Our customers fill oil into 200-litre steel drums and still set them on pallets with a hand truck.
We want a drum palletizer that takes drums from the filling line and sets four upright, two by two, on each pallet.

1. Volume: 12 machines a year, built to order.
2. Drums: 572 mm body, 585 mm over the hoops, 880 mm tall. They usually weigh 200 kg and at most 300 kg. Rated payload is 1,200 kg per pallet.
3. Pallets: plastic, 1,200 x 1,200 x 150 mm, 25 kg. Drums must not be dragged across the deck, nor stand more than 25 mm over its edge.
4. Drums arrive in single file on rollers whose tops are 720 mm above the floor.
5. The only truck aisle runs parallel to the drum line, on one side. Trucks set down single empty pallets and fetch full ones from there. Drivers may miss the pallet's line by 60 mm.
6. Output: 30 pallets an hour, one shift, for ten years (600,000 pallets).
7. Space: 5.0 m along the drum line, 5.5 m across it, 3.0 m high. Mass up to 3.0 t without drums, pallets and cabinet.
8. No point of a drum's bottom rim may fall freely by more than 40 mm. Losing power or air must never drop a drum or a load.
9. Supply: 400 V three-phase, and air at 6 bar that may sag to 5. The hall is dry, but oil gets spilt on the floor.
10. We supply the control cabinet and the fence. All the machine's cables must end at one place, with plugs that can't be swapped.
11. Build cost: up to 60,000 euros, without cabinet and fence.

---

**What four heavy drums ask for**

Four drums of 300 kg weigh 11.8 kN. I take 0.3 as the friction of a steel rim on a steel plate. A row of two then drags with 0.3 x 600 x 9.81 = 1.77 kN, and four drums with 3.53 kN. The cycle may last 120 s.

**Take the floor away instead of lifting**

A gripper from above would carry 600 kg a row over the pallet. It needs a hoist, a holding brake and heads that grip the rims, and a failed grip drops a drum. Pushing the drums straight on to the pallet is cheaper, but drags them across its deck.

I choose a slide plate. It runs over the pallet, takes two rows from a pusher, and withdraws while a side guide holds the drums. They always stand on something, and the drives only overcome friction.

**The last 47 mm**

The plate's top is at 717 mm and the raised pallet's at 670. The 6 mm plate and its 30 mm ribs leave 11 mm of clearance. A flat nose would drop a rim 47 mm, which is too much. So the nose becomes a lip, 250 mm long and bent down 7 degrees. A drum tips on to it, and its leading rim falls 291 x tan 7° = 36 mm. The trailing rim slides down the lip and drops the last 12 mm off a bevelled edge.

The side guides are 1,215 mm apart for 1,171 mm of drums, so a tipping drum has 44 mm to lean into. The plate is stainless 304, as rims would scrape paint off.

**One aisle, so the pallet turns a corner**

Empty pallets wait on two chains under the withdrawn plate, beside the drum infeed. A feed on the far side would put a whole pallet outside the portal there and make the machine about 5.2 m long, where 5.0 m are allowed. Full pallets leave at a right angle, toward the aisle.

A turntable would sweep a circle of 1,200 x √2 = 1,697 mm, and need a driven conveyor that turns with it. Instead, two chains rise 50 mm through the 82 mm gaps between the station's rollers. Skids inside the feed chains carry a misplaced pallet, and flared lead-ins on the carriage, open to 70 mm of error, centre it.

**A carriage that wants to tip**

The plate's drive is rated at 7 kN, twice the drag of four drums. The drag acts 392 mm above the chains, so the rear wheels lift with 7,000 x 392 / 930 = 2.95 kN. Their share of the carriage's weight is only about 1 kN. Keepers under fixed rails hold them down.

The worst front wheel carries an estimated 8.6 kN at the drive's peak of 9.5 kN. On a 25 mm flat the contact stress is √(8,600 x 115,400 / (π x 25 x 50)) = 503 MPa. C45 bar over 100 mm thick first yields at about 1.8 x 275 = 495 MPa, and S235 far sooner. So the wheels are turned from C45 and run on S355 flats, but at that peak their treads can yield, so they must become quenched and tempered 42CrMo4. Only the far pair has flanges; the near pair floats as the carriage spreads. The far track ends on an anchored post, which takes the drag of each row as it is pushed on.

One cross shaft drives a 12B chain on each side, so the carriage can't skew. The shaft needs 7,000 x 0.0579 = 405 N m. Through 17 and 23 teeth that is 299 N m at a gearmotor able to give 550.

**Pushing from overhead**

A ram behind the drum line would need its 1.8 m stroke as free length there. The machine would be about 5.9 m deep, where 5.5 m are allowed, so the pusher hangs from the portal. It is rated at 3.6 kN against 1.77 kN, and its peak of 5.4 kN can still move all four drums, at 3.53 kN, if the rows touch. The 1.5 kW gearmotor is the plate's type, and gives far more than the 208 N m needed.

The face meets a drum's lower hoop, 293 mm above its base. Since 0.3 x 293 = 88 mm is well inside the rim's radius of 291 mm, the drum slides and doesn't tip. The arm is a 100 x 150 x 4 tube; at the 5.4 kN peak it sees about 5,400 x 861 / 64,000 = 73 MPa. The chain's idler carries twice the push, 10.8 kN at peak, on a bearing with a static rating of 15.6 kN.

**Setting the load down**

Linked screw jacks would need a motor, shafts and gearboxes. Four air cylinders of 100 mm bore cost less. At 6 bar they give 4 x 7,854 x 0.6 = 18.8 kN, and at 5 bar 15.7 kN. Load, pallet and chain deck weigh about 13.1 kN. The lift rises almost empty and is loaded against its end stops, so it needs no linkage. A foot under each cylinder takes the load to the floor, and four pins in bronze bushes take side loads. A check valve in every port holds the lift if air or power fails.

**One conveyor drive, six times**

Queue, row, station, outfeed, pallet feed and transfer share one 0.55 kW worm gearmotor with 84 N m. At a roller that is 84 / 0.0445 = 1.89 kN, or 16 % of a loaded pallet's weight; I allow 5 % for rolling. The feed and transfer chains move only an empty pallet, and have 84 / 0.0428 = 1.96 kN to move its 0.25 kN of weight.

Rollers stand nine chain pitches apart under pallets and seven under drums, so the chain loops close without tensioners. A drum always stands on at least four rollers.

**Made without tooling**

Twelve a year pays for no dies. Frames are sawn S235 tube and laser-cut plate, welded and painted; hollow sections keep the mass down. S355 goes where stress is high: crossbars, guides, pusher rails, lift spines, track flats and carriage legs. Conveyor sides and most guards are bent on the brake. Large laser-cut sheets have their edges dressed by hand before painting. Shafts are C45 bar with milled keyways, and wear pads are sawn HDPE. Gearmotors, chains, sprockets, bearings, cylinders and sensors are bought.

**Cables and air**

Cables lie in floor trays, raised 10 mm out of spilt oil, with a wall between motors and signals. They end in one junction box. Its power and signal sockets differ in size. Only the transfer's motor moves, and its cable has a slack loop. Six earth wires run 0.4 mm in front of the service panel, too close for an edge strip, and the lift valve's cable and hoses pass near its edges too. So the panel's front edges are rounded to 2 mm.

**Building and servicing it**

The station is anchored first, then the pallet feed with its tracks and carriage, the outfeed and the infeed. Portal, crossbars and top frame follow, and the pusher is lowered in with its rails. A roller lifts out once its guard, its chains and two M10 bolts are off. The long chains' idlers have 25 mm of take-up, enough to remove two links.

**Check against the brief**

1. Volume: met; no piece needs its own tooling.
2. Payload of 1,200 kg: to be tested. The worst wheel sees 486 of 495 MPa at the rated pull, but 503 MPa at the drive's peak, hence the stronger steel.
3. Deck: not met, as the second drum to tip shoves the first across it. Overhang: to be tested. The guides allow 7.5 mm, and the crossbar may bend about 6 mm more.
4. Infeed height: met, 720 mm.
5. Aisle: the layout meets it. The lead-ins open to 70 mm of pallet error; how well they centre a pallet is to be tested.
6. Output: to be tested. The moves add up to about 84 s, or some 90 s with ramps. There is no pallet magazine, so the truck must set down each pallet in the roughly 40 s while the plate is away; whether trucks can do so is still to be asked of the buyer. The ten-year life is also to be tested, once the fatigue of shafts, lip and welds is worked out.
7. Space: met, at 4.15 x 4.58 m and 2.53 m high, of 5.0 x 5.5 x 3.0 m. Mass is estimated at 2.2 to 2.5 t, of 3.0 t allowed. To be weighed.
8. Fall: 36 of 40 mm by geometry, to be tested with full drums. When supplies fail, brakes hold pusher and plate, and check valves hold the lift. The conveyors have no brakes, but they are level. Also to be tested.
9. Supply: met for static loads. The drums that land first put up to 7.5 kN on one pair of cylinders, which gives 7.9 kN at 5 bar. A landing shock of over 5 % would push them down, so they need a larger bore; then their landing is to be tested.
10. Cables: met, with one box and sockets of sizes 24 B and 16 B.
11. Cost: not costed; parts and labour have yet to be priced against 60,000 euros. Air cylinders, the shared drives and plain stock serve it.

Weak spots:
- The second drum to tip leans up to 72 mm at its upper hoop, more than the 44 mm of play, so it will shove the first. This is the first thing to test. Before release, the lip must become flatter, longer and stiffer, and a stop must hold the two drums apart by as much as the second still leans. That may lengthen the plate's stroke, and with it the cycle; wider guides may also add overhang.
- The near wheel fork passes 9.5 mm from the outfeed's first roller, and the loaded carriage's spread uses part of that. The spread must be worked out, and the outfeed moved toward the aisle if it needs more room.
- Working chains are open and rely on the fence, whose door switch and light curtains have yet to be agreed with the buyer.

None of these changes is in the model yet: it still has the 7-degree lip, the present guide spacing, C45 wheels and 100 mm cylinders, and lacks the stop between the drums.

design.py (build123d, millimetres) builds the pieces and their assembly, and ends with product, the parts list, where each made piece names the folder of its shop programs. Its other words: bodies: what moves as one, the first standing still; joins: how the copies of a body hold; joints: a tree, each at 0 in the pose drawn; stops: copies that meet at the end of a range; couples: gears, screws, belts and cables; cables: drawn only; order: each copy with the way it comes from, and how far; show: about six seconds of the product at work; stands: false if it is held, hung or bolted down; mounted: what a wall, door or bench holds; carries: the load of its use; yearly: how many are made in a year; spec: the ratings, loads, sizes and flows of such a product; drives: what moves each axis; tools: tool points with their payload; tolerances: datums, sizes and fits that matter, by piece. Part 1 of 5:

FILE: design.py
"""Slide-plate palletizer for 200-litre drums.

Drums come in along +x. An empty pallet is laid on the feed chains, against the back rail, while the plate is away in the station;
the chains take it in along +x. The pusher slides a row of two drums along -y on to the slide plate, which has run over the raised
pallet. The plate withdraws under the side guide, the drums slide down its lip, the lift sinks, and the load leaves along -y.
"""
import math
from collections import namedtuple
from contextlib import contextmanager

from build123d import *


X, Y, Z = Vector(1, 0, 0), Vector(0, 1, 0), Vector(0, 0, 1)
ON = (Align.CENTER, Align.CENTER, Align.MIN)
UNDER = (Align.CENTER, Align.CENTER, Align.MAX)

# Stock sections: width, height, wall
POST = (100, 100, 4)
BEAM = (100, 150, 4)
BAR = (50, 100, 3)
LEG = (80, 40, 3)
SQUARE = (50, 50, 4)
LIGHT = (40, 40, 3)
RIB = (60, 30, 4)
CROSSBAR = (100, 50, 4)
CARRIAGE_LEG = (100, 50, 8)  # the fork arm stands on its wall
CHANNEL = (80, 40, 8)

# Threads: clearance hole, coarse pitch, hexagon across flats, bolt head, nut
CLEAR = {4: 4.5, 5: 5.5, 6: 6.6, 8: 9, 10: 11, 12: 13.5, 14: 15.5, 16: 17, 20: 22}
COARSE = {4: 0.7, 5: 0.8, 6: 1, 8: 1.25, 10: 1.5, 12: 1.75, 14: 2, 16: 2, 20: 2.5}
FLATS = {4: 7, 5: 8, 6: 10, 8: 13, 10: 16, 12: 18, 14: 21, 16: 24, 20: 30, 24: 36}
HEAD = {5: 3.5, 6: 4, 8: 5.3, 10: 6.4, 12: 7.5, 14: 8.8, 16: 10}
NUT = {4: 3.2, 6: 5.2, 10: 8.4, 12: 10.8, 14: 12.8, 16: 14.8, 20: 18, 24: 21.5}
WASHER_T, BLIND_TAP = 2.5, 13
SINK = 2.24  # ISO 10642 head, in diameters

# The goods
DRUM_D, DRUM_HOOP_D, DRUM_H = 572, 585, 880
PALLET, PALLET_H = 1200, 150
LINE_X, LINE_Y = 740, 1240  # middle of the four drums at the loading station
LOAD_Y = 690  # the loaded pallet, on its way out
WAITING_X = -785  # the empty pallet
QUEUE_Y = 2675
QUEUE_XS = (-463, -1290)
DRUM_STEP = 586
ROW_XS = (LINE_X - DRUM_STEP / 2, LINE_X + DRUM_STEP / 2)

# Portal
PORTAL_W = 1600
POST_YS = (0, 2250, 3300)
PORTAL_H = 2000
BEAM_Z = PORTAL_H - BEAM[1] / 2
FOOT, FOOT_T, ANCHOR_STEP = 180, 12, 140
CAP_T, CAP_PAD_T, CAP_EDGE, CAP_REACH, CAP_BOLT, CAP_BOLT_ACROSS = 10, 15, 60, 125, 95, 28
POST_L = PORTAL_H - BEAM[1] - CAP_T - CAP_PAD_T - FOOT_T
BAR_ZS = (775, 1150)
BAR_PAD_T, BAR_END_T, BAR_END_W, BAR_END_H = 12, 10, 76, 510
BAR_BOLTS = [(x, z) for x in (-20, 20) for z in (-100, 100)]
BAR_Y = POST[0] / 2 + BAR_PAD_T + BAR_END_T
BAR_L = POST_YS[1] - 2 * BAR_Y
STRUT_Y, LIFTING_EYE_Y, LIFTING_EYE = 770, 835, (56, 66, 8)
LIGHT_BEAM_YS, LIGHT_BEAM_Z = (620, 1955), 890
GUIDE_Y, GUIDE_Z, GUIDE_L, GUIDE_H, GUIDE_T = 1135, 1040, 1600, 160, 12
GUIDE_SETS = {-1: 595, 1: 620}  # from the middle of the drums to each guide's face: the far one leaves room for a drum to tip
PALLET_X = LINE_X + (GUIDE_SETS[1] - GUIDE_SETS[-1]) / 2
GUIDE_RODS = (-675, 0, 675)
HANGER, HANGER_T = (-60, 60, -40, 145), 12
LEAD_IN_L, LEAD_IN_T, LEAD_IN_ANGLE = 160, 20, 20
WEAR_L, WEAR_H, WEAR_T, WEAR_STEP = 530, 150, 10, 533
WEAR_SCREWS = [(x, y) for x in (-200, 200) for y in (-50, 50)]

# Roller chain, ISO 606 12B-1
PITCH, CHAIN_ROLLER, CHAIN_INSIDE, CHAIN_OUTSIDE, CHAIN_H, CHAIN_WAIST, TOOTH_W = 19.05, 12.07, 11.68, 19.3, 16.1, 12.9, 11.1
SMALL_TEETH, IDLER_TEETH, DRIVE_TEETH = 14, 15, 19
IDLER_R, DRIVE_R = (PITCH / 2 / math.sin(math.pi / n) for n in (IDLER_TEETH, DRIVE_TEETH))
PINION_TEETH, WHEEL_TEETH, DUPLEX_ROWS = 17, 23, (-9.73, 9.73)  # the plate's 12B-2 motor chain: 5.8 kN at the rated pull, of 57.8 kN
LINKS = {"plate": 192, "push": 358, "plate motor": 38}
AXIS_CENTRES = {name: (LINKS[name] - (DRIVE_TEETH + IDLER_TEETH) / 2) * PITCH / 2 for name in ("plate", "push")}
TAKE_UP_SLOT, TAKE_UP_JACK = (-25, 3), 80  # travel of the idler from a taut new chain, enough to take out two links
IDLER_BEARING, TAKE_UP_BEARING = (25, 40, 12), (32, 66, 22.2)  # inner ring, hub, width: a 6203 and a 3304
IDLER_W, IDLER_SLOT = 30, 20
CHEEK_T, CHEEK_HEEL = 8, 70  # behind the idler: the pusher's cheeks reach across their beam from wall to wall
LUG_PITCHES = {"plate": 6.5, "push": 24.5}  # from the drive shaft to the carriage

# Shafts, with their DIN 6885 keys: width, height, length, depth in the shaft
BREAK = 0.4  # lead-in on sawn ends
LIGHT_SHAFT, LIGHT_KEY = 25, (8, 7, 25, 4)
HEAVY_SHAFT, HEAVY_KEY = 35, (10, 8, 50, 5)
MOTOR_KEY, LONG_KEY = (10, 8, 63, 5), (10, 8, 80, 5)

# Keyed sprockets; hub: diameter and length
Sprocket = namedtuple("Sprocket", "teeth hub bore key rows")
SPROCKETS = {
    "Small sprocket": Sprocket(SMALL_TEETH, (54, 28), LIGHT_SHAFT, LIGHT_KEY, (0,)),
    "Drive sprocket": Sprocket(DRIVE_TEETH, (64, 40), HEAVY_SHAFT, HEAVY_KEY, (0,)),
    "Duplex pinion": Sprocket(PINION_TEETH, (64, 64), HEAVY_SHAFT, MOTOR_KEY, DUPLEX_ROWS),
    "Duplex sprocket": Sprocket(WHEEL_TEETH, (70, 80), HEAVY_SHAFT, LONG_KEY, DUPLEX_ROWS),
}

# Roller conveyors. A bed's x runs with the goods from its first roller, y along the axles from the near frame, z up from the axles.
Bed = namedtuple("Bed", "rollers step span start end top stands guard spacers", defaults=[()])  # spacers: bare axles between the rollers
OUTFEED = Bed(9, 9 * PITCH, 1350, -43, 1477, 50, (140, 1430), 1468, (3.5, 7.5))
STATION = Bed(8, 9 * PITCH, 1350, -50, 1250, 50, (140, 1060), 1300)
QUEUE = Bed(17, 7 * PITCH, 790, -65, 2200, 66, (140, 1130, 2060), 1132, (6.5, 15.5))
ROW = Bed(11, 7 * PITCH, 790, -65, 1440, 39, (240, 1290), 1453)
PALLET_FRAME_X, PALLET_AXLE_Z = 105, 435
OUTFEED_Y = 392
STATION_Y = LINE_Y + 600
QUEUE_X, DRUM_FRAME_Y, DRUM_AXLE_Z = -2302, 2317, 676
ROW_X = QUEUE_X + QUEUE.rollers * QUEUE.step
FRAME_T, FRAME_DROP, FRAME_FLANGE = 5, 70, 55
LEG_SET = 27  # from a frame's web to the middle of its legs
ROLLER_D, ROLLER_WALL, AXLE_D, AXLE_TAP = 88.9, 3.2, 20, 25
ROLLER_BEARING_D, ROLLER_BEARING_W, ROLLER_RING_L, ROLLER_RING_D = 47, 14, 25, 29
BALL_ROW = (40, 7)
HUB_SET = ROLLER_RING_L - ROLLER_BEARING_W
AXLE_SHIM, ROLLER_FLOAT = 1, 0.5  # an axle is a shim shorter than its frames are apart, and stands out of each bearing by the float
HUB_FLANGE, HUB_SPIGOT, HUB_BORE, HOUSING_L = 4, 10, 40, 26
HEAD_D, HEAD_BORE, HEAD_L = 62, 52, 64
CHAIN_ROWS = (19.45, 49.45)  # from the drive frame
GUARD_T, GUARD_Z, GUARD_W, GUARD_SCREW_Z, DRIVE_FRAME_TOP = 2, 64, 74, 42, 60
PLUG_T, PALLET_LEG_Z, LEG_Z = 12, 95, 140
FOOT_LUG = 70  # from a levelling foot's spindle to its anchor, clear of the leg
END_TUBE_Z = -10
STOP_POST_XS, STOP_POST_L = (145, 700, 1255), 190
END_GUARD_W, END_GUARD_H, END_GUARD_Z, END_GUARD_T, END_SLOT_STEP, END_SLOT_ANGLE = 1090, 310, 160, 3, 105, 25
END_LEG_XS, END_LEG_Z, END_LEG_L, END_GUARD_X = (170, 690, 1210), 20, 452, 720
HAND_POST_XS = [QUEUE_X + (k + 0.5) * QUEUE.step for k in (0, 7, 14)]
HAND_RAIL_Z, HAND_POST_Z = 1080, 650
DRUM_STOP_YS, DRUM_STOP_Z, DRUM_STOP_L, MAST_Z = (2440, 2910), 1015, 580, 1550
HOOD_W, HOOD_H, HOOD_D, HOOD_T, HOOD_Z = 90, 120, 130, 5, 1570
DEAD_Y, DEAD_L, DEAD_W, DEAD_Z, TABLE_Y = 1905, 405, 1220, 719, 2110
DEAD_RIB_XS = [ROW_X + (k + 0.5) * ROW.step for k in (2, 4, 6, 8)]
DEAD_RIB, DEAD_SCREWS = (50, 20), (50, 350)
PALLET_STOP_Z, PALLET_STOP_L, PALLET_STOP_STEP = 580, 1000, 680
PALLET_STOP_FOOT_T, PALLET_STOP_SET, PALLET_STOP_BOLTS = 10, 32, (-42, 42)
PALLET_STOP_X = PALLET_X + PALLET / 2 + 0.5

# Worm gearmotor, size 63, about its hollow output shaft
WORM_W, WORM_CENTRES, WORM_BOLT_CIRCLE, WORM_RATIO = 103, 63, 95, 30
MOTOR_PLATE_T, MOTOR_SET, MOTOR_DROP = 8, 86, 10 * PITCH
END_CAP_D, END_CAP_T = 38, 6
STUB_CHAIN = MOTOR_SET - CHAIN_ROWS[1]
DRIVE_GUARD_SCREWS = [(x, y) for x in (-82, 82) for y in (-50, 80)]

# Chain decks. x runs from the idler over the drive to the far idler, z up from the idlers.
Deck = namedtuple("Deck", "length half tail heads")  # heads: 1 where the idlers' bolts go in from outside
FEED = Deck(1445.5, 562, 115, -1)
TRANSFER = Deck(1062, 347, 45, 1)
FEED_X, TRANSFER_X = 30, 225
FEED_TOP, LIFT_STROKE = 520, 50
FEED_Z = FEED_TOP - CHAIN_H / 2 - IDLER_R
TRANSFER_Z = FEED_Z - LIFT_STROKE
DECK_T, DECK_TOP, DECK_BOTTOM, DECK_NOSE, DECK_DROP = 8, 42, -60, -58, 205
STRIP_W, STRIP_T, STRIP_SET, SPACER_T = 28, 10, 75, 20
STRIP_Z = IDLER_R - CHAIN_H / 2 - STRIP_T
DECK_TIE_XS, DECK_TIE_Z = (140, 890), -135
DECK_MOTOR_Y = 50
FLANGE_BOLTS, FLANGE_T = 76, 11  # SBLF205
FEED_GUARD_XS, FEED_GUARD_SCREWS = (400, 820, 1240), [(x, -50) for x in (-140, 0, 140)]
FEED_LEG_XS, FEED_LEG_TOP = (-1500, -580), 460
IDLER_GUARD, IDLER_GUARD_Z, IDLER_GUARD_SCREWS = (-38, 130, -65, 65), 378, [(x, y) for x in (-22, 22) for y in (-35, 35)]
SKID, SKID_SET = (30, 30, 3), 0.5  # under the chains' top
FEED_LEG_HALF = FEED.half + IDLER_W / 2 + DECK_T + LEG[1] / 2
BACK_POST_YS, BACK_RAIL_X, BACK_RAIL_Z, BACK_RAIL_Y, BACK_RAIL_L = (880, 1795), -1440, 600, 665, 1165
BACK_RAIL = (30, 30, 3)
BACK_POST_X = FEED_LEG_XS[0] - LEG[0] / 2 - BAR[0] / 2

# Lift: an ISO 21287 cylinder 100 x 50 under each drum. At 6 bar they give 18.8 kN against 13.2 kN, and hold the pallet up while it is loaded.
CYLINDER_BORE, CYLINDER_ROD, CYLINDER_W, CYLINDER_L, CYLINDER_BOLTS, CYLINDER_ALL = 100, 25, 113.5, 117, 89, 127
CYLINDER_HALF, MANIFOLD_Y = 250, 70  # from the middle of the pallet
LIFT_BEAM_Z, LIFT_SEAT_T, LIFT_SPINE, SPINE_HOLE = 110, 10, (80, 20), 19
LIFT_FOOT = (60, 140)  # base and height: one under each cylinder takes its load straight to the floor
CYLINDER_Z = LIFT_BEAM_Z + BAR[0] + LIFT_SEAT_T
BLOCK, BLOCK_Z, BLOCK_HOLE = (50, 56, 40), 272, 32
BUSH_D, BUSH_BORE, BUSH_COLLAR = 26, 20.5, 3  # the play takes up the scatter of two weldments
LIFT_LUG_Z, LIFT_LUG_T = 317, 20
STAND_HALF = (STATION.stands[1] - STATION.stands[0] - BAR[0]) / 2

# Shoulder screws, ISO 7379: the lift's guide pins, and the screws that keep its deck on the piston rods
ShoulderScrew = namedtuple("ShoulderScrew", "d length thread thread_l neck neck_l head head_h key key_depth")
GUIDE_PIN = ShoulderScrew(20, 100, 16, 22, 13.23, 4.8, 30, 14, 10, 8.8)
ROD_SCREW = ShoulderScrew(16, 25, 12, 18, 9.35, 4.4, 24, 11, 8, 6.6)
SHOULDER_RELIEF = 2

# Slide plate, carriage and tracks
CARRIAGE_X, CARRIAGE_L, CARRIAGE_W, PLATE_Z, PLATE_T, PLATE_INSET = -1235, 1170, 1320, 717, 6, 20
PLATE_STROKE, OVERTRAVEL, PLATE_PULL = 1380, 5, 7000
LIP_X, LIP_L, LIP_HALF, LIP_ANGLE, LIP_BEND = 1070, 250, 596, 7, 12  # the lip ends 10 over the raised pallet
LIP_DROP = LIP_L * math.tan(math.radians(LIP_ANGLE))
BEVEL_LAND, BEVEL_ANGLE = 1.5, 25
RIB_Z = PLATE_Z - PLATE_T - RIB[1] / 2
RIB_XS, NOSE_BAR = [RIB[0] / 2 + 140 * k for k in range(7)], (LIP_X - 105, LIP_X - 5)
SIDE_SCREW_XS, SIDE_SCREW_Y, NOSE_SCREW_YS = (180, 450, 720, 990), 622, (-450, -270, -90, 90, 270, 450)
WHEEL_XS, WHEEL_Z, TRACK_HALF = (-1115, -185), 450, 760
WHEEL_TREAD, WHEEL_D, WHEEL_W, WHEEL_GROOVE = 100, 112, 44, 27
WHEEL_BEARING = (25, 52, 15)  # 6205-2RS C3
WHEEL_SEAT = WHEEL_BEARING[1] - 0.015  # the middle of M7
FLANGE_LEAD_IN = 1
FORK_GAP, FORK_T, FORK_W, WHEEL_BUSH_BORE = 48, 10, 50, 10.2
CARRIAGE_LEG_Z, CARRIAGE_LEG_SET, ARM_Z = 495, 15, 560
HOLD_DOWN_XS, HOLD_DOWN_W, HOLD_DOWN_T = (-1070, -10), 96, 8
TONGUE_W, TONGUE_END, TONGUE_WEB, TONGUE_WEB_X = 28, WHEEL_XS[0] + PLATE_STROKE + 50, (50, 6), -200
KEEPER, KEEPER_GAP = (50, 20, 22), 4
PALLET_LEAD_IN, PALLET_LEAD_IN_T = (100, 60), 12  # length and flare
SKIRT_Y, SKIRT_Z, SKIRT_H, SKIRT_T, SKIRT_SCREW_ZS, SKIRT_TAB = 632, 525, 150, 3, (25, 125), (40, 6)
TRACK_X, TRACK_L, TRACK_Z, FLAT, FLAT_X, FLAT_L = -1560, 2890, 365, (25, 10), -1195, 2470
PLAIN_FLAT = (30, FLAT[1] - (WHEEL_D - WHEEL_TREAD) / 2)
TRACK_LEG_XS = (-1460, -540, 420, 1150)
TRACK_FOOT = [(60, 30), (10, 88)]  # a quarter of the track post's foot plate, which tapers to clear the row conveyor's foot
PLATE_SHAFT_X, PLATE_CHAIN_HALF, PLATE_PRIMARY_Y = WHEEL_XS[0] - LUG_PITCHES["plate"] * PITCH, 692, 1020
PLATE_IDLER_X = PLATE_SHAFT_X + AXIS_CENTRES["plate"]
MIDDLE_BLOCK_Y = 915
COVER_T = 3
TRACK_COVER = [(-1430, 120), (-1300, 120), (-1300, 237), (-895, 237), (-895, TRACK_Z), (-1430, TRACK_Z)]

# Pusher
PUSH_STROKE, PUSH_FORCE = 1800, 3600
PUSHER_X = PORTAL_W / 2
RAIL_HALF, RAIL_PAD_T, RAIL_END_T, RAIL_SLOT = 402, 15, 10, 6
RAIL_Y = POST[0] / 2 + RAIL_PAD_T + RAIL_END_T
RAIL_BOLTS, RAIL_END = [(-56, 20), (56, 20)], (-72, 72, -12, 52)
STAY_YS, STAY_W, STAY_BOLT_SET = (1100, 2200), 50, 35
SIDE_HALF, SIDE_T, SIDE_H, SIDE_Y, SIDE_L = 358, 12, 130, 2350, 818
LOAD_ROLLER_YS, CROSS_TUBE_YS = (2400, 3000), (2500, 3100)
LOAD_ROLLER, SIDE_ROLLER = (62, 29, 24, 50, 25), (32, 14, 12, 25, 14)  # KR 62, KR 32: diameter, width, stud, its length, its thread
SIDE_ROLLER_SET, ROLLER_LUG_T, ROLLER_SPACER_T = 19.5, 12, 15
FACE_X, FACE_W, FACE_H, FACE_T, FACE_BAR_STEP = 810, 970, 350, 6, 280
FACE_SCREWS = [(x, y) for x in (-450, -150, 150, 450) for y in (-50, 50)]
GUSSET, GUSSET_T = 130, 8
PUSH_CHAIN_X, PUSH_PRIMARY_X, PUSH_SHAFT_Y, PUSH_BLOCK_XS = 850, 770, 3275, (680, 935)
PUSH_IDLER_Y = PUSH_SHAFT_Y - AXIS_CENTRES["push"]
TOP_GUARD_W, TOP_GUARD_Z, TOP_GUARD_H, TOP_CAP_T, TOP_SCREW_Z, TOP_SCREW_STEP = 110, 2042, 106, 3, 1975, 50
TOP_CAP_W, TOP_CAP_SET, TOP_PAD_T, CLINCH_HOLE = 100, 20, 8, 8.7
STAND_XS, STAND_ARM_X, STAND_ARM_L = (1010, 1130), 815, 365
TARGET_X = 1152

# Drive parts that pusher and plate share
PAD = (50, 25, 170)
PILLOW_BOLTS, PILLOW_H, PILLOW_FOOT, PILLOW_W, PILLOW_RING_D, PILLOW_GRUB_Z = 127, 47.6, 18, 48, 46.1, 20.5  # UCP207
PUSH_SHAFT_Z = PORTAL_H + PAD[1] + PILLOW_H
PLATE_SHAFT_Z = TRACK_Z - SQUARE[1] / 2 - PAD[1] - PILLOW_H
PUSH_CENTRES, PRIMARY_SET = 16.5 * PITCH, 40
FREE_LINKS = LINKS["plate motor"] - (WHEEL_TEETH + PINION_TEETH) / 2
PLATE_CENTRES = PITCH / 4 * (FREE_LINKS + math.sqrt(FREE_LINKS ** 2 - 2 * ((WHEEL_TEETH - PINION_TEETH) / math.pi) ** 2))
HELICAL_H, HELICAL_FEET, HELICAL_RATIO = 115, (40, 210), 60  # its feet are drilled like a pillow block's
HELICAL_FOOT_HALF = 85
MOTOR_BASE, MOTOR_BASE_T, MOTOR_SLOT, MOTOR_JACK_SET = (-115, 105, -160, 160), 15, (-3, 13), 12  # the plate's gearmotor slides on it
CROSS_MEMBER_Z = PLATE_SHAFT_Z - HELICAL_H - MOTOR_BASE_T
STANDOFF_STEP, STANDOFF_L = 164, 83
PRIMARY_GUARD_W, PRIMARY_GUARD_L, PRIMARY_GUARD_D = 200, 380, 68
PLATE_HOOD_D = 80
LUG_STOCK, LUG_T = 12, 11.6  # ground to go between the M1 plates of a 12B-1's inner links
LUG_W, LUG_SET, LUG_BOLTS = 100, 9, [(k * PITCH, 19) for k in (-2, 0, 2)]
TAKE_UP_H = PAD[1] + PILLOW_H - DRIVE_R + IDLER_R
JACK_X, JACK_T, JACK_SET = 40, 10, 9.5
BUFFER_D, BUFFER_H, BUFFER_STUD, BUFFER_Z, STOP_T = 40, 30, 23, 48, 25

# Electrics and air
BRACKET_W, BRACKET_L, BRACKET_T, BRACKET_HOLE = 50, 160, 6, 135
SENSOR_BLOCK = (50, 25, 40)
OUTFEED_SENSOR_Y, OUTFEED_SENSOR_Z, FEED_SENSOR_X, FEED_SENSOR_ANGLE = -900, 588, -1465, 55
STATION_SENSOR_Z = 640
ROW_ENTRY_X = 155  # this beam is clear once the second drum is within 10 of its place
PANEL_Y, PANEL_Z, PANEL_W, PANEL_H, PANEL_T, PANEL_ROUND = 2741, 410, 820, 350, 6, 2
PANEL_X = ROW_X + ROW.stands[1] + LEG[0] / 2
BOX_W, BOX_H, BOX_D, BOX_WALL = 540, 300, 200, 1.5
BOX_SCREWS = [(x, y) for x in (-230, 230) for y in (-110, 110)]
LID_SCREWS = [(x, y) for x in (-260, 260) for y in (-140, 140)]
TERMINAL_SCREWS = [(-245, 20), (245, 20)]
GLAND_XS, GLAND_ZS = [33 * (k + 0.5) for k in range(-7, 7)], (32, 66, 100)
SIGNAL_XS, EARTH_X, POWER_XS = GLAND_XS[:9], GLAND_XS[9], GLAND_XS[10:]  # the earth block and its wall part 24 V from 400 V
SIGNAL_TIERS, POWER_TIERS = ((45, 22), (30, 46), (15, 70)), ((35, 34), (20, 70))  # half length and height of each tier of terminals
SOCKETS = {"Power socket": (165, 130), "Signal socket": (-90, 103)}  # place, and screw centres of the sizes 24 B and 16 B
SOCKET_Z = 160  # the plugs stand clear of the conveyor's end
EARTH_SCREWS, EARTH_TAB, EARTH_Z = [(284 + 16 * k, -130) for k in range(6)] + [(324, -60)], (30, 30, 10), 200
VALVE_AT, FILTER_AT, AIR_SCREWS = (-340, -60), (-340, 90), [(-20, 0), (20, 0)]
DUMP_VALVE_X, FILTER_SCREWS = -41, [(-20, -16), (20, -16)]
E_STOP_Z, E_STOP_PAD_T, E_STOP_SCREWS = 1480, 8, [(-20, -27), (20, 27)]
TRAY_W, TRAY_H, TRAY_L, TRAY_Z, TRAY_ANCHORS = 120, 50, 1700, 10, (150, 1550)
TRAY_X, TRAY_START, TRAY_YS = 1365, -250, {"station": 890, "infeed": 2470}
TRAY_T, TRAY_ANCHOR_SET = 1, 30
DUCT_Z, DUCT_L, DUCT_SET = 200, 1560, (POST[0] + LEG[1]) / 2
FLOOR_STOP, FLOOR_STOP_XS, FLOOR_STOP_Y, FLOOR_STOP_BOLTS = (480, 160, 130), (-1430, -158), 300, (-120, 120)


# ---------------------------------------------------------------- features that many pieces share

def at(x=0, y=0, z=0, up=Z, along=None):
    """A place: the piece's own z points along up, its own x along along."""
    if along is None:
        along = Y if abs(up.X) > 0.9 else X
    return Location(Plane((x, y, z), x_dir=along, z_dir=up))


def hollow(section):
    w, h, wall = section
    with BuildSketch() as profile:
        RectangleRounded(w, h, 2 * wall)
        RectangleRounded(w - 2 * wall, h - 2 * wall, wall, mode=Mode.SUBTRACT)
    return profile.sketch


def folded(corners, t, inside=None):
    """Section of a sheet along its middle line, bent to an inside radius of one thickness unless another is given."""
    with BuildSketch() as profile:
        with BuildLine():
            FilletPolyline(*corners, radius=(inside or t) + t / 2)
        trace(line_width=t)
    return profile.sketch


def field(x0, x1, y0, y1, radius=0, mode=Mode.ADD):
    """In a sketch: a rectangle by its edges."""
    with Locations(((x0 + x1) / 2, (y0 + y1) / 2)):
        if radius:
            RectangleRounded(x1 - x0, y1 - y0, radius, mode=mode)
        else:
            Rectangle(x1 - x0, y1 - y0, mode=mode)


def holes(d, centres):
    """In a sketch: round holes."""
    with Locations(*centres):
        Circle(d / 2, mode=Mode.SUBTRACT)


def slots(travel, d, centres):
    """In a sketch: slots in which bolts at centres move along x, between the two ends of travel."""
    with Locations(*[(x + sum(travel) / 2, y) for x, y in centres]):
        SlotCenterToCenter(travel[1] - travel[0], d, mode=Mode.SUBTRACT)


def drill(d, depth, mouths):
    """In a part: holes, each from its mouth down its own z."""
    with Locations(*mouths):
        Cylinder(d / 2, depth, align=UNDER, mode=Mode.SUBTRACT)


def tap(d, depth, mouths):
    """In a part: blind tapped holes."""
    drill(d - COARSE[d], depth + 5, mouths)
    drill(d, depth, mouths)


def barrel(d, z0, z1, place=Location(), mode=Mode.ADD):
    """In a part: a round body on the z axis of place."""
    with Locations(place * Pos(0, 0, z0)):
        Cylinder(d / 2, z1 - z0, align=ON, mode=mode)


def hexagon(flats, z0, z1, mode=Mode.ADD):
    """In a part: a hexagon on the z axis."""
    with BuildSketch(Plane.XY.offset(z0)) as profile:
        RegularPolygon(flats / 2, 6, major_radius=False)
    extrude(profile.sketch, amount=z1 - z0, mode=mode)


def turned(outline, mode=Mode.ADD):
    """In a part: the (radius, z) outline revolved about z."""
    with BuildSketch(Plane.XZ) as profile:
        with BuildLine():
            Polyline(*outline, close=True)
        make_face()
    revolve(profile.sketch, Axis.Z, mode=mode)


def tube(section, length, start=0, end=0, tapped=()):
    """A hollow section from z = 0 to length. start, end: mitres; tapped: (x, z) of M4 holes in its +y wall."""
    spare = section[0] if start or end else 0
    with BuildPart() as piece:
        extrude(Pos(0, 0, -spare) * hollow(section), amount=length + 2 * spare)
        if spare:
            split(bisect_by=Plane((0, 0, 0), z_dir=Z.rotate(Axis.Y, -start)), keep=Keep.TOP)
            split(bisect_by=Plane((0, 0, length), z_dir=Z.rotate(Axis.Y, -end)), keep=Keep.BOTTOM)
        if tapped:
            drill(4, 2 * section[2], [at(x, section[1] / 2, z, Y) for x, z in tapped])
    return piece.part


def plate(edges, t, *drilled, radius=3):
    """A rectangular plate on z = 0. drilled: pairs of a diameter and its centres."""
    with BuildPart() as piece:
        with BuildSketch():
            field(*edges, radius)
            for d, centres in drilled:
                holes(d, centres)
        extrude(amount=t)
    return piece.part


def about(w, h):
    return -w / 2, w / 2, -h / 2, h / 2


def sunk_plate(edges, t, centres, radius=3):
    """A plate for countersunk M6 screws."""
    with BuildPart() as piece:
        add(plate(edges, t, radius=radius))
        with Locations(*[(x, y, t) for x, y in centres]):
            CounterSinkHole(CLEAR[6] / 2, SINK * 3, counter_sink_angle=90)
    return piece.part


def tapped_bar(edges, t, centres):
    """Flat bar with M6 holes in its top face: blind where the bar stands on edge."""
    with BuildPart() as piece:
        add(plate(edges, t, radius=0))
        tap(6, BLIND_TAP if t > 2 * BLIND_TAP else t, [at(x, y, t) for x, y in centres])
    return piece.part


def keyways(d, key, middles):
    """In a part: keyways on the +x side of a shaft along z."""
    for z in middles:
        with BuildSketch(Plane(at(d / 2, 0, z, X, Z))) as profile:
            SlotOverall(key[2], key[0])
        extrude(profile.sketch, amount=-key[3], mode=Mode.SUBTRACT)


def shaft(d, z0, z1, key, middles):
    with BuildPart() as piece:
        barrel(d, z0, z1)
        chamfer(piece.edges().filter_by(GeomType.CIRCLE), BREAK)
        keyways(d, key, middles)
    return piece.part


def wear_screws(pads):
    return [(x + (k - (pads - 1) / 2) * WEAR_STEP, y) for k in range(pads) for x, y in WEAR_SCREWS]


# ---------------------------------------------------------------- portal

CORNER_BOLTS = [p for s in (-1, 1) for p in ((CAP_BOLT, s * CAP_BOLT_ACROSS), (s * CAP_BOLT_ACROSS, CAP_BOLT))]
MIDDLE_BOLTS = [(x, y) for x in (-CAP_BOLT_ACROSS, CAP_BOLT_ACROSS) for y in (-CAP_BOLT, CAP_BOLT)]


def make_post():
    return tube(POST, POST_L)


def make_foot_plate():
    anchors = [(x * ANCHOR_STEP / 2, y * ANCHOR_STEP / 2) for x in (-1, 1) for y in (-1, 1)]
    return plate(about(FOOT, FOOT), FOOT_T, (CLEAR[12], [*anchors, (0, 0)]), radius=8)  # the middle hole vents the post


def corner_plate(d, t):
    with BuildPart() as piece:
        with BuildSketch() as outline:
            Polygon((-CAP_EDGE, -CAP_EDGE), (CAP_REACH, -CAP_EDGE), (CAP_REACH, CAP_EDGE), (CAP_EDGE, CAP_REACH), (-CAP_EDGE, CAP_REACH), align=None)
            fillet(outline.vertices(), 6)
            holes(d, CORNER_BOLTS)
        extrude(amount=t)
    return piece.part


def make_corner_cap():
    return corner_plate(CLEAR[12], CAP_T)


def make_corner_pad():
    return corner_plate(12, CAP_PAD_T)


def make_middle_cap():
    return plate(about(2 * CAP_EDGE, 2 * CAP_REACH), CAP_T, (CLEAR[12], MIDDLE_BOLTS), radius=6)


def make_middle_pad():
    return plate(about(2 * CAP_EDGE, 2 * CAP_REACH), CAP_PAD_T, (12, MIDDLE_BOLTS), radius=6)


def make_side_beam():
    return tube(BEAM, POST_YS[2], 45, -45)


def make_end_beam():
    return tube(BEAM, PORTAL_W, 45, -45)


def make_crossbar():
    return tube(CROSSBAR, BAR_L, tapped=[(0, y - BAR_Y) for y in LIGHT_BEAM_YS])


def make_crossbar_strut():
    return tube(SQUARE, BAR_ZS[1] - BAR_ZS[0] - BAR[1])


def make_lifting_eye():
    w, h, t = LIFTING_EYE
    with BuildPart() as piece:
        with BuildSketch():
            field(-w / 2, w / 2, 0, h - w / 2)
            with Locations((0, h - w / 2)):
                Circle(w / 2)
                Circle(10, mode=Mode.SUBTRACT)
        extrude(amount=t / 2, both=True)
    return piece.part


def make_crossbar_end():
    return plate(about(BAR_END_W, BAR_END_H), BAR_END_T, (CLEAR[10], BAR_BOLTS))


def make_crossbar_pad():
    return plate(about(BAR_END_W, BAR_END_H), BAR_PAD_T, (10, BAR_BOLTS))


def make_light_beam_strip():
    step = BAR_ZS[1] - BAR_ZS[0]
    return plate((-18, 18, -42, step + 42), BRACKET_T, (CLEAR[4], [(0, 0), (0, step)]), (18, [(0, LIGHT_BEAM_Z - BAR_ZS[0])]))


def make_guide_hanger():
    """It laps the inner face of the upper crossbar."""
    return plate(HANGER, HANGER_T, (CLEAR[20], [(0, 0)]))


def make_side_guide():
    return plate(about(GUIDE_L, GUIDE_H), GUIDE_T, (20, [(x, 0) for x in GUIDE_RODS]), (6, wear_screws(3)))


def make_guide_lead_in():
    """Its end is cut to the angle at which it flares from the guide."""
    with BuildPart() as piece:
        with BuildSketch(Plane.XZ):
            Polygon((0, 0), (LEAD_IN_L, 0), (LEAD_IN_L, LEAD_IN_T), (-LEAD_IN_T * math.tan(math.radians(LEAD_IN_ANGLE)), LEAD_IN_T), align=None)
        extrude(amount=WEAR_H / 2, both=True)
    return piece.part


def make_wear_pad():
    return sunk_plate(about(WEAR_L, WEAR_H), WEAR_T, WEAR_SCREWS, radius=0)


# ---------------------------------------------------------------- roller conveyors

def guard_screws(bed):
    """Three for each length of guard."""
    return [bed.start + k * bed.guard + x for k in range((bed.end - bed.start) // bed.guard) for x in (60, bed.guard / 2, bed.guard - 60)]


def axle_xs(bed):
    return [k * bed.step for k in (*range(bed.rollers), *bed.spacers)]


def side_frame(bed, drive=False):
    """An angle with its web at y = -FRAME_T to 0."""
    top, low = DRIVE_FRAME_TOP if drive else bed.top, FRAME_T / 2 - FRAME_DROP
    with BuildPart() as piece:
        section = folded([(-FRAME_T / 2, top), (-FRAME_T / 2, low), (FRAME_FLANGE, low)], FRAME_T)
        extrude(Plane.YZ.offset(bed.start) * section, amount=bed.end - bed.start, dir=X)
        drill(CLEAR[10], FRAME_T, [at(x, 0, 0, Y) for x in axle_xs(bed)])
        if drive:
            drill(5, FRAME_T, [at(x, 0, GUARD_SCREW_Z, Y) for x in guard_screws(bed)])
    return piece.part


def chain_guard(bed):
    """It hangs on the outer face of the drive frame, at y = 0."""
    with BuildPart() as piece:
        section = folded([(GUARD_T / 2, 28), (GUARD_T / 2, GUARD_Z), (-GUARD_W, GUARD_Z), (-GUARD_W, 36)], GUARD_T)
        extrude(Plane.YZ.offset(bed.start) * section, amount=bed.guard, dir=X)
        drill(CLEAR[5], GUARD_T, [at(x, GUARD_T, GUARD_SCREW_Z, Y) for x in guard_screws(bed)[:3]])
    return piece.part


def make_outfeed_frame():
    return side_frame(OUTFEED)


def make_outfeed_drive_frame():
    return side_frame(OUTFEED, drive=True)


def make_outfeed_guard():
    return chain_guard(OUTFEED)


def make_station_frame():
    return side_frame(STATION)


def make_station_drive_frame():
    bolts = [STATION_Y - LINE_Y + s * PALLET_STOP_STEP / 2 + x for s in (-1, 1) for x in PALLET_STOP_BOLTS]
    with BuildPart() as piece:
        add(side_frame(STATION, drive=True))
        drill(CLEAR[8], FRAME_T, [at(x, PALLET_STOP_SET, FRAME_T - FRAME_DROP) for x in bolts])
    return piece.part


def make_station_guard():
    return chain_guard(STATION)


def make_queue_frame():
    return side_frame(QUEUE)


def make_queue_drive_frame():
    return side_frame(QUEUE, drive=True)


def make_queue_guard():
    return chain_guard(QUEUE)


def make_row_frame():
    return side_frame(ROW)  # lower than the rollers: the drums are pushed over it


def make_row_drive_frame():
    return side_frame(ROW, drive=True)


def make_row_guard():
    return chain_guard(ROW)


def make_pallet_leg():
    return tube(LEG, PALLET_AXLE_Z - FRAME_DROP - PALLET_LEG_Z)


def make_infeed_leg():
    return tube(LEG, DRUM_AXLE_Z - FRAME_DROP - LEG_Z)


def make_leg_plug():
    return plate(about(*LEG[:2]), PLUG_T, (20, [(0, 0)]), radius=2 * LEG[2])


def make_pallet_tie():
    return tube(BAR, OUTFEED.span + FRAME_T - LEG[1])


def make_infeed_tie():
    return tube(BAR, QUEUE.span + FRAME_T - LEG[1])


def make_outfeed_end_tube():
    return tube(BAR, OUTFEED.span)


def make_row_end_tube():
    return tube(BAR, ROW.span)


def roller_length(bed):
    return bed.span - AXLE_SHIM - 2 * (ROLLER_FLOAT + HUB_SET + HUB_FLANGE) - HEAD_L


def roller_tube(bed):
    with BuildPart() as piece:
        with BuildSketch():
            Circle(ROLLER_D / 2)
            Circle(ROLLER_D / 2 - ROLLER_WALL, mode=Mode.SUBTRACT)
        extrude(amount=roller_length(bed))
    return piece.part


def make_pallet_roller():
    return roller_tube(OUTFEED)


def make_drum_roller():
    return roller_tube(QUEUE)


def axle(bed):
    with BuildPart() as piece:
        barrel(AXLE_D, AXLE_SHIM, bed.span)
        chamfer(piece.edges().filter_by(GeomType.CIRCLE), BREAK)
        tap(10, AXLE_TAP, [at(0, 0, AXLE_SHIM, -Z), at(0, 0, bed.span)])
    return piece.part


def make_pallet_axle():
    return axle(OUTFEED)


def make_drum_axle():
    return axle(QUEUE)


WORM_BOLTS = [(x * WORM_BOLT_CIRCLE / math.sqrt(8), y * WORM_BOLT_CIRCLE / math.sqrt(8)) for x in (-1, 1) for y in (-1, 1)]


def motor_plate(tie):
    """The gearmotor comes up from below, and slides down in the slots to tighten its chain."""
    with BuildPart() as piece:
        with BuildSketch():
            field(-93, 93, -70, 100, 3)
            field(0, tie - BAR[0] / 2, 0, 100, 3)
            with Locations((0, -40)):
                SlotCenterToCenter(90, 38, rotation=90, mode=Mode.SUBTRACT)
            with Locations(*WORM_BOLTS):
                SlotCenterToCenter(10, CLEAR[8], rotation=90, mode=Mode.SUBTRACT)
            holes(6, DRIVE_GUARD_SCREWS)
        extrude(amount=MOTOR_PLATE_T)
    return piece.part


def make_motor_plate():
    return motor_plate(DECK_TIE_XS[0])


def make_row_motor_plate():
    return motor_plate(ROW.stands[0])


def make_drive_guard():
    with BuildPart() as piece:
        mid, deep, half, rim = GUARD_T / 2, 51, 64, 93
        section = folded([(-rim, mid), (-half, mid), (-half, deep), (half, deep), (half, mid), (rim, mid)], GUARD_T)
        extrude(Plane.XZ.offset(70) * section, amount=170, dir=Y)
        drill(CLEAR[6], GUARD_T, [at(x, y, GUARD_T) for x, y in DRIVE_GUARD_SCREWS])
    return piece.part


STUB_KEYS, STUB_TAP = (-STUB_CHAIN, WORM_W / 2), 25


def stub_outline():
    r, collar = LIGHT_SHAFT / 2 - 0.01, 16  # g6
    hub = SPROCKETS["Small sprocket"].hub[1]
    start, shoulder, end = -STUB_CHAIN - hub / 2, hub / 2 - STUB_CHAIN, WORM_W - 1
    return [(r - 1, start), (r, start + 1), (r, shoulder), (collar, shoulder), (collar, 0), (r, 0), (r, end - 1), (r - 1, end)]


def make_stub_shaft():
    outline = stub_outline()
    with BuildPart() as piece:
        turned([(0, outline[0][1]), *outline, (0, outline[-1][1])])
        tap(10, STUB_TAP, [at(0, 0, outline[-1][1])])
        keyways(LIGHT_SHAFT, LIGHT_KEY, STUB_KEYS)
    return piece.part


def make_shaft_end_cap():
    with BuildPart() as piece:
        barrel(END_CAP_D, 0, END_CAP_T)
        drill(CLEAR[10], END_CAP_T, [at(z=END_CAP_T)])
    return piece.part


def make_stop_post():
    return tube(SQUARE, STOP_POST_L)


def make_end_guard_leg():
    return tube(LIGHT, END_LEG_L)


def make_end_guard():
    with BuildPart() as piece:
        with BuildSketch():
            RectangleRounded(END_GUARD_W, END_GUARD_H, 8)
            with GridLocations(END_SLOT_STEP, 0, 9, 1):
                SlotOverall(END_GUARD_H - 15, 24, rotation=90 + END_SLOT_ANGLE, mode=Mode.SUBTRACT)
        extrude(amount=END_GUARD_T)
    return piece.part


def make_queue_rail():
    return tube(LIGHT, HAND_POST_XS[2] - HAND_POST_XS[0], 45, -45)


def make_queue_rail_end():
    return tube(LIGHT, HAND_RAIL_Z - HAND_POST_Z, 0, -45)


def make_queue_rail_post():
    return tube(LIGHT, HAND_RAIL_Z - LIGHT[0] / 2 - HAND_POST_Z)


DRUM_STOP_FOOT = DRUM_AXLE_Z + END_TUBE_Z + BAR[1] / 2


def make_drum_stop_post():
    return tube(SQUARE, BAR_ZS[1] + BAR[1] / 2 - DRUM_STOP_FOOT)


def make_sensor_mast():
    return tube(SQUARE, MAST_Z - DRUM_STOP_FOOT)


def make_drum_stop():
    return plate(about(DRUM_STOP_L, GUIDE_H), GUIDE_T, (6, wear_screws(1)))


def make_sensor_hood():
    """A yellow channel round the photocell that reports a drum at the stop."""
    with BuildPart() as piece:
        half, mid = (HOOD_W - HOOD_T) / 2, HOOD_T / 2
        section = folded([(-half, -HOOD_D), (-half, mid), (half, mid), (half, -HOOD_D / 2)], HOOD_T)
        extrude(Plane.YZ * section, amount=HOOD_H / 2, both=True)
        drill(18, HOOD_T, [at(0, 0, HOOD_T)])
    return piece.part


def make_dead_plate():
    return sunk_plate((-DEAD_W / 2, DEAD_W / 2, 0, DEAD_L), PLATE_T, [(x - LINE_X, y) for x in DEAD_RIB_XS for y in DEAD_SCREWS])


def make_dead_plate_rib():
    return tapped_bar((-DEAD_RIB[0] / 2, DEAD_RIB[0] / 2, 0, DRUM_FRAME_Y - FRAME_T - DEAD_Y), DEAD_RIB[1], [(0, y) for y in DEAD_SCREWS])


def make_dead_plate_beam():
    return tube(LEG, DEAD_RIB_XS[-1] - DEAD_RIB_XS[0] + 100)


def make_pallet_stop():
    return tube(LIGHT, PALLET_STOP_L)


def make_pallet_stop_post():
    return tube(LIGHT, PALLET_STOP_Z - PALLET_AXLE_Z + FRAME_DROP - FRAME_T - PALLET_STOP_FOOT_T, 0, -45)


def make_pallet_stop_foot():
    return plate(about(50, 110), PALLET_STOP_FOOT_T, (8, [(0, y) for y in PALLET_STOP_BOLTS]))


PALLET_STOP_POST_X = PALLET_FRAME_X + STATION.span + FRAME_T + PALLET_STOP_SET


def make_pallet_stop_arm():
    return tube(LIGHT, PALLET_STOP_POST_X - PALLET_STOP_X - LIGHT[0], 45)

# ---------------------------------------------------------------- pallet feed and lifting transfer

def deck_plate(deck, lobes=(), tapped=()):
    """lobes: further corners of the lower edge. The drive shaft comes up into the open slot."""
    low = -DECK_DROP - 45
    with BuildPart() as piece:
        with BuildSketch() as outline:
            Polygon((DECK_NOSE, low), (175, low), (175, DECK_TIE_Z), (240, DECK_BOTTOM), *lobes, (deck.length + deck.tail, DECK_BOTTOM),
                    (deck.length + deck.tail, DECK_TOP), (DECK_NOSE, DECK_TOP), align=None)
            fillet(outline.vertices(), 8)
            holes(CLEAR[16], [(0, 0)])
            holes(8, [(s * FLANGE_BOLTS / 2, -DECK_DROP) for s in (-1, 1)] + list(tapped))
            with Locations((deck.length, 0)):
                SlotCenterToCenter(IDLER_SLOT, CLEAR[16], mode=Mode.SUBTRACT)
            with Locations((0, low)):
                SlotCenterToCenter(2 * (-DECK_DROP - low), LIGHT_SHAFT + 9, rotation=90, mode=Mode.SUBTRACT)
        extrude(amount=DECK_T / 2, both=True)
    return piece.part


def make_feed_plate():
    return deck_plate(FEED, tapped=[(middle + x, y) for middle in FEED_GUARD_XS for x, y in FEED_GUARD_SCREWS])


def make_feed_guard():
    """It hangs before the chain's return run."""
    return plate((-160, 160, -175, -38), COVER_T, (CLEAR[8], FEED_GUARD_SCREWS))


def make_transfer_plate():
    x, low = DECK_TIE_XS[1], DECK_TIE_Z - 60
    return deck_plate(TRANSFER, [(x - 70, DECK_BOTTOM), (x - 40, low), (x + 40, low), (x + 70, DECK_BOTTOM)])


def strip_screws(deck):
    return [40 + k * (deck.length - 2 * STRIP_SET - 80) / 2 for k in range(3)]


def deck_spacer(deck):
    return tapped_bar((0, deck.length - 2 * STRIP_SET, -IDLER_W / 2, IDLER_W / 2), SPACER_T, [(x, 0) for x in strip_screws(deck)])


def make_feed_spacer():
    return deck_spacer(FEED)


def make_transfer_spacer():
    return deck_spacer(TRANSFER)


def chain_strip(deck):
    return sunk_plate((0, deck.length - 2 * STRIP_SET, -STRIP_W / 2, STRIP_W / 2), STRIP_T, [(x, 0) for x in strip_screws(deck)], radius=0)


def make_feed_strip():
    return chain_strip(FEED)


def make_transfer_strip():
    return chain_strip(TRANSFER)


def deck_inside(deck):
    return deck.half - IDLER_W / 2 - DECK_T


def make_feed_tie():
    return tube(BAR, 2 * deck_inside(FEED))


def make_transfer_tie():
    return tube(BAR, 2 * deck_inside(TRANSFER))


def deck_keys(deck):
    return -deck.half, WORM_W / 2 - DECK_MOTOR_Y, deck.half


def make_feed_shaft():
    return shaft(LIGHT_SHAFT, -FEED.half - 20, FEED.half + 20, LIGHT_KEY, deck_keys(FEED))


def make_transfer_shaft():
    return shaft(LIGHT_SHAFT, -TRANSFER.half - 20, TRANSFER.half + 20, LIGHT_KEY, deck_keys(TRANSFER))


def make_feed_leg():
    return tube(LEG, FEED_LEG_TOP - LEG_Z)


def make_rear_feed_leg():
    with BuildPart() as piece:
        add(make_feed_leg())
        drill(6, 2 * LEG[2], [at(x, LEG[1] / 2, IDLER_GUARD_Z - LEG_Z + z, Y) for x, z in IDLER_GUARD_SCREWS])
    return piece.part


def make_idler_guard():
    """It covers the place where the feed chain runs on to its rear idler."""
    return plate(IDLER_GUARD, COVER_T, (CLEAR[6], IDLER_GUARD_SCREWS))


def make_pallet_skid():
    """It carries the edge of a pallet that is laid beside its chain."""
    return tube(SKID, FEED.length - 2 * STRIP_SET)


def make_feed_cross_member():
    return tube(BAR, 2 * FEED_LEG_HALF + LEG[1])


def make_motor_bearer():
    return tube(SQUARE, FEED_LEG_XS[1] - FEED_LEG_XS[0] + BAR[0])


def make_bearing_bearer():
    return tube(SQUARE, FEED_LEG_XS[1] - FEED_LEG_XS[0] - BAR[0])


def make_leg_tie():
    return tube(LIGHT, TRACK_HALF - FEED_LEG_HALF - LEG[1])


def make_back_rail():
    return tube(BACK_RAIL, BACK_RAIL_L)


def make_back_rail_post():
    return tube(LIGHT, BACK_RAIL_Z - CROSS_MEMBER_Z - BAR[1], 0, -45)


def make_back_rail_arm():
    return tube(LIGHT, BACK_RAIL_X - BACK_RAIL[0] / 2 - BACK_POST_X, 45)


def make_lift_beam():
    return tube(BAR, 2 * (STAND_HALF + BAR[0]))


def make_lift_hanger():
    return tube(BAR, PALLET_AXLE_Z - FRAME_DROP - BAR[1] - LIFT_BEAM_Z - BAR[0])


CYLINDER_SCREWS = [(x * CYLINDER_BOLTS / 2, y * CYLINDER_BOLTS / 2) for x in (-1, 1) for y in (-1, 1)]


def make_cylinder_seat():
    return plate(about(120, 120), LIFT_SEAT_T, (CLEAR[10], CYLINDER_SCREWS))  # ISO 21287, bore 100


def make_lift_arm():
    reach = CYLINDER_HALF - BAR[1] / 2
    with BuildPart() as piece:
        add(tube(SQUARE, reach + 50))
        drill(CLEAR[20], 2 * SQUARE[2], [at(0, SQUARE[1] / 2, reach, Y)])  # for the foot's spindle
    return piece.part


def make_lift_spine():
    """It rests on the piston rods, and floats 1.5 each way on their shoulder screws: the guide pins alone take side loads."""
    rods = [(s * CYLINDER_HALF, 0) for s in (-1, 1)]
    return plate(about(DECK_TIE_XS[1] - DECK_TIE_XS[0] - BAR[0], LIFT_SPINE[0]), LIFT_SPINE[1], (SPINE_HOLE, rods), radius=0)


def lift_bush_outline():
    r = BUSH_D / 2 + 0.03
    return [(r - 0.5, 0), (r, 1), (r, BLOCK[2]), (16, BLOCK[2]), (16, BLOCK[2] + BUSH_COLLAR)]


def make_lift_bush():
    with BuildPart() as piece:
        turned([(BUSH_BORE / 2, 0), *lift_bush_outline(), (BUSH_BORE / 2, BLOCK[2] + BUSH_COLLAR)])
    return piece.part


def make_guide_block():
    return plate((-BLOCK[0] / 2, BLOCK[0] / 2, -BLOCK_HOLE, BLOCK[1] - BLOCK_HOLE), BLOCK[2], (BUSH_D, [(0, 0)]), radius=0)


def make_lift_lug():
    reach = STAND_HALF - BLOCK_HOLE - TRANSFER.half - IDLER_W / 2 - DECK_T
    return plate((-25, 25, -22, reach), LIFT_LUG_T, (16, [(0, 0)]), radius=0)


# ---------------------------------------------------------------- slide plate

def make_track():
    return tube(SQUARE, TRACK_L)


def make_track_flat():
    return plate(about(*FLAT), FLAT_L, radius=0)


def make_plain_track_flat():
    return plate(about(*PLAIN_FLAT), FLAT_L, radius=0)


def make_track_leg():
    return tube(LEG, TRACK_Z - SQUARE[1] / 2 - LEG_Z)


def make_track_post():
    """The far track's last leg. Through the flanged wheels, it takes the drag of the drums that are pushed on to the plate."""
    return tube(CROSSBAR, TRACK_Z - SQUARE[1] / 2 - FOOT_T)


TRACK_ANCHORS = [(0, s * ANCHOR_STEP / 2) for s in (-1, 1)]


def make_track_foot_plate():
    half = TRACK_FOOT + [(-x, y) for x, y in TRACK_FOOT[::-1]]
    with BuildPart() as piece:
        with BuildSketch() as outline:
            Polygon(*half, *[(-x, -y) for x, y in half], align=None)
            fillet(outline.vertices(), 8)
            holes(CLEAR[12], [*TRACK_ANCHORS, (0, 0)])  # the middle hole vents the post
        extrude(amount=FOOT_T)
    return piece.part


def make_track_cover():
    with BuildPart() as piece:
        with BuildSketch() as outline:
            Polygon(*TRACK_COVER, align=None)
            fillet(outline.vertices(), 3)
        extrude(amount=COVER_T)
    return piece.part


def make_take_up_shelf():
    return tube(LEG, 90)


RIB_HALF = CARRIAGE_W / 2 - RIB[0]
NOSE_SCREWS = [(SIDE_SCREW_XS[-1], y) for y in NOSE_SCREW_YS]


def make_carriage_side():
    return tapped_bar((0, CARRIAGE_L, 0, RIB[0]), RIB[1], [(x, SIDE_SCREW_Y - RIB_HALF) for x in SIDE_SCREW_XS])


def make_carriage_rib():
    return tube(RIB, 2 * RIB_HALF)


def make_nose_bar():
    """It carries two drums alone as they leave the plate."""
    return tapped_bar((*NOSE_BAR, -RIB_HALF, RIB_HALF), RIB[1], NOSE_SCREWS)


PLATE_SCREWS = [(x, s * SIDE_SCREW_Y) for x in SIDE_SCREW_XS for s in (-1, 1)] + NOSE_SCREWS
PLATE_NOSE, PLATE_HALF = LIP_X + LIP_L, CARRIAGE_W / 2 - PLATE_INSET


def bent_slide_plate():
    mid, shoulder = PLATE_T / 2, LIP_X - 40
    with BuildPart() as piece:
        section = folded([(PLATE_INSET, mid), (LIP_X, mid), (PLATE_NOSE, mid - LIP_DROP)], PLATE_T, LIP_BEND)
        extrude(Plane.XZ * section, amount=LIP_HALF, both=True)
        add(plate((PLATE_INSET, shoulder, -PLATE_HALF, PLATE_HALF), PLATE_T))
    return piece.part


def make_slide_plate():
    """A drum tips on to the pallet over the bend, and its trailing rim slides down the lip and off the bevel."""
    with BuildPart() as piece:
        add(bent_slide_plate())
        with Locations(*[(x, y, PLATE_T) for x, y in PLATE_SCREWS]):
            CounterSinkHole(CLEAR[6] / 2, SINK * 3, counter_sink_angle=90)
        split(bisect_by=Plane((PLATE_NOSE, 0, BEVEL_LAND - LIP_DROP), z_dir=Z.rotate(Axis.Y, BEVEL_ANGLE)), keep=Keep.BOTTOM)
    return piece.part


def make_carriage_leg():
    return tube(CARRIAGE_LEG, RIB_Z - RIB[1] / 2 - CARRIAGE_LEG_Z)


def make_hold_down_rail():
    """y = 0 lies on the feed deck. Its tongue runs on past the station's frame, to the end of the keeper's stroke."""
    with BuildPart() as piece:
        with BuildSketch() as outline:
            field(*HOLD_DOWN_XS, 0, HOLD_DOWN_W)
            field(HOLD_DOWN_XS[1], TONGUE_END, HOLD_DOWN_W - TONGUE_W, HOLD_DOWN_W)
            fillet(outline.vertices(), 4)
        extrude(amount=HOLD_DOWN_T / 2, both=True)
    return piece.part


def make_hold_down_web():
    """It stiffens the rail's tongue."""
    return plate((TONGUE_WEB_X, TONGUE_END - 5, 0, TONGUE_WEB[0]), TONGUE_WEB[1], radius=0)


def make_pallet_lead_in():
    """On each rear leg: the returning carriage centres a pallet that was laid up to 70 aside."""
    length, flare = PALLET_LEAD_IN
    with BuildPart() as piece:
        with BuildSketch() as outline:
            Polygon((0, 0), (0, CARRIAGE_LEG[1]), (-length, flare + 8), (-length, flare), align=None)
            fillet(outline.vertices().group_by(Axis.X)[0], 3)
        extrude(amount=PALLET_LEAD_IN_T / 2, both=True)
    return piece.part


def make_keeper():
    """It runs under the hold-down rail, so that drums on the nose can't lift the rear wheels."""
    return plate(about(*KEEPER[:2]), KEEPER[2], radius=0)


def make_fork_arm():
    """It is welded all round to its leg, with a throat as thick as its wall."""
    return tube(SQUARE, TRACK_HALF + FORK_GAP / 2 - CARRIAGE_W / 2)


def fork_outline(top):
    with BuildSketch() as outline:
        Circle(FORK_W / 2)
        field(-FORK_W / 2, FORK_W / 2, 0, top - WHEEL_Z)
    return outline.sketch


def make_outer_fork():
    with BuildPart() as piece:
        extrude(fork_outline(ARM_Z + SQUARE[1] / 2), amount=FORK_T)
        with Locations((0, 0, FORK_T)):
            CounterSinkHole(CLEAR[10] / 2, SINK * 5, counter_sink_angle=90)
    return piece.part


def make_inner_fork():
    with BuildPart() as piece:
        extrude(fork_outline(ARM_Z - SQUARE[1] / 2), amount=FORK_T)
        drill(10, FORK_T, [at(0, 0, FORK_T)])
    return piece.part


def wheel_half():
    """(radius, z) of the upper half, from the tread round to the bore."""
    rim, half, seat, floor = WHEEL_D / 2, WHEEL_W / 2, WHEEL_SEAT / 2, WHEEL_W / 2 - WHEEL_BEARING[2]
    flank = WHEEL_GROOVE / 2
    return [(WHEEL_TREAD / 2, flank), (rim - FLANGE_LEAD_IN, flank), (rim, flank + FLANGE_LEAD_IN), (rim, half - 2), (rim - 2, half),
            (seat + 1, half), (seat, half - 1), (seat, floor), (23, floor)]


def track_wheel(half):
    """Its sides are painted. Tread, flanks and bearing seats are masked, and oiled."""
    with BuildPart() as piece:
        turned(half + [(r, -z) for r, z in half[::-1]])
    return piece.part


def make_flanged_wheel():
    return track_wheel(wheel_half())


def make_plain_wheel():
    """It floats sideways as the loaded carriage spreads."""
    return track_wheel(wheel_half()[3:])


def bush_outline():
    r, floor = WHEEL_BEARING[0] / 2 + 0.005, (FORK_GAP - WHEEL_W) / 2  # k6
    return [(16, 0), (16, floor), (r, floor), (r, FORK_GAP / 2 - 1), (r - 1, FORK_GAP / 2)]


def make_wheel_bush():
    with BuildPart() as piece:
        turned([(WHEEL_BUSH_BORE / 2, 0), *bush_outline(), (WHEEL_BUSH_BORE / 2, FORK_GAP / 2)])
    return piece.part


SKIRT_HALF = (WHEEL_XS[1] - WHEEL_XS[0] - CARRIAGE_LEG[0] - SKIRT_TAB[0]) / 2
SKIRT_SCREWS = [(s * SKIRT_HALF, z) for s in (-1, 1) for z in SKIRT_SCREW_ZS]


def make_skirt():
    return plate((-SKIRT_HALF - 16, SKIRT_HALF + 16, 0, SKIRT_H), SKIRT_T, (CLEAR[6], SKIRT_SCREWS))


def make_skirt_tab():
    return plate((-SKIRT_TAB[0] / 2, SKIRT_TAB[0] / 2, 0, SKIRT_H), SKIRT_TAB[1], (6, [(0, z) for z in SKIRT_SCREW_ZS]), radius=0)


PLATE_SHAFT_KEYS, PLATE_PRIMARY_KEY = (-PLATE_CHAIN_HALF, PLATE_CHAIN_HALF), LINE_Y - PLATE_PRIMARY_Y


def make_plate_shaft():
    half = TRACK_HALF + 22
    with BuildPart() as piece:
        add(shaft(HEAVY_SHAFT, -half, half, HEAVY_KEY, PLATE_SHAFT_KEYS))
        keyways(HEAVY_SHAFT, LONG_KEY, [PLATE_PRIMARY_KEY])
    return piece.part
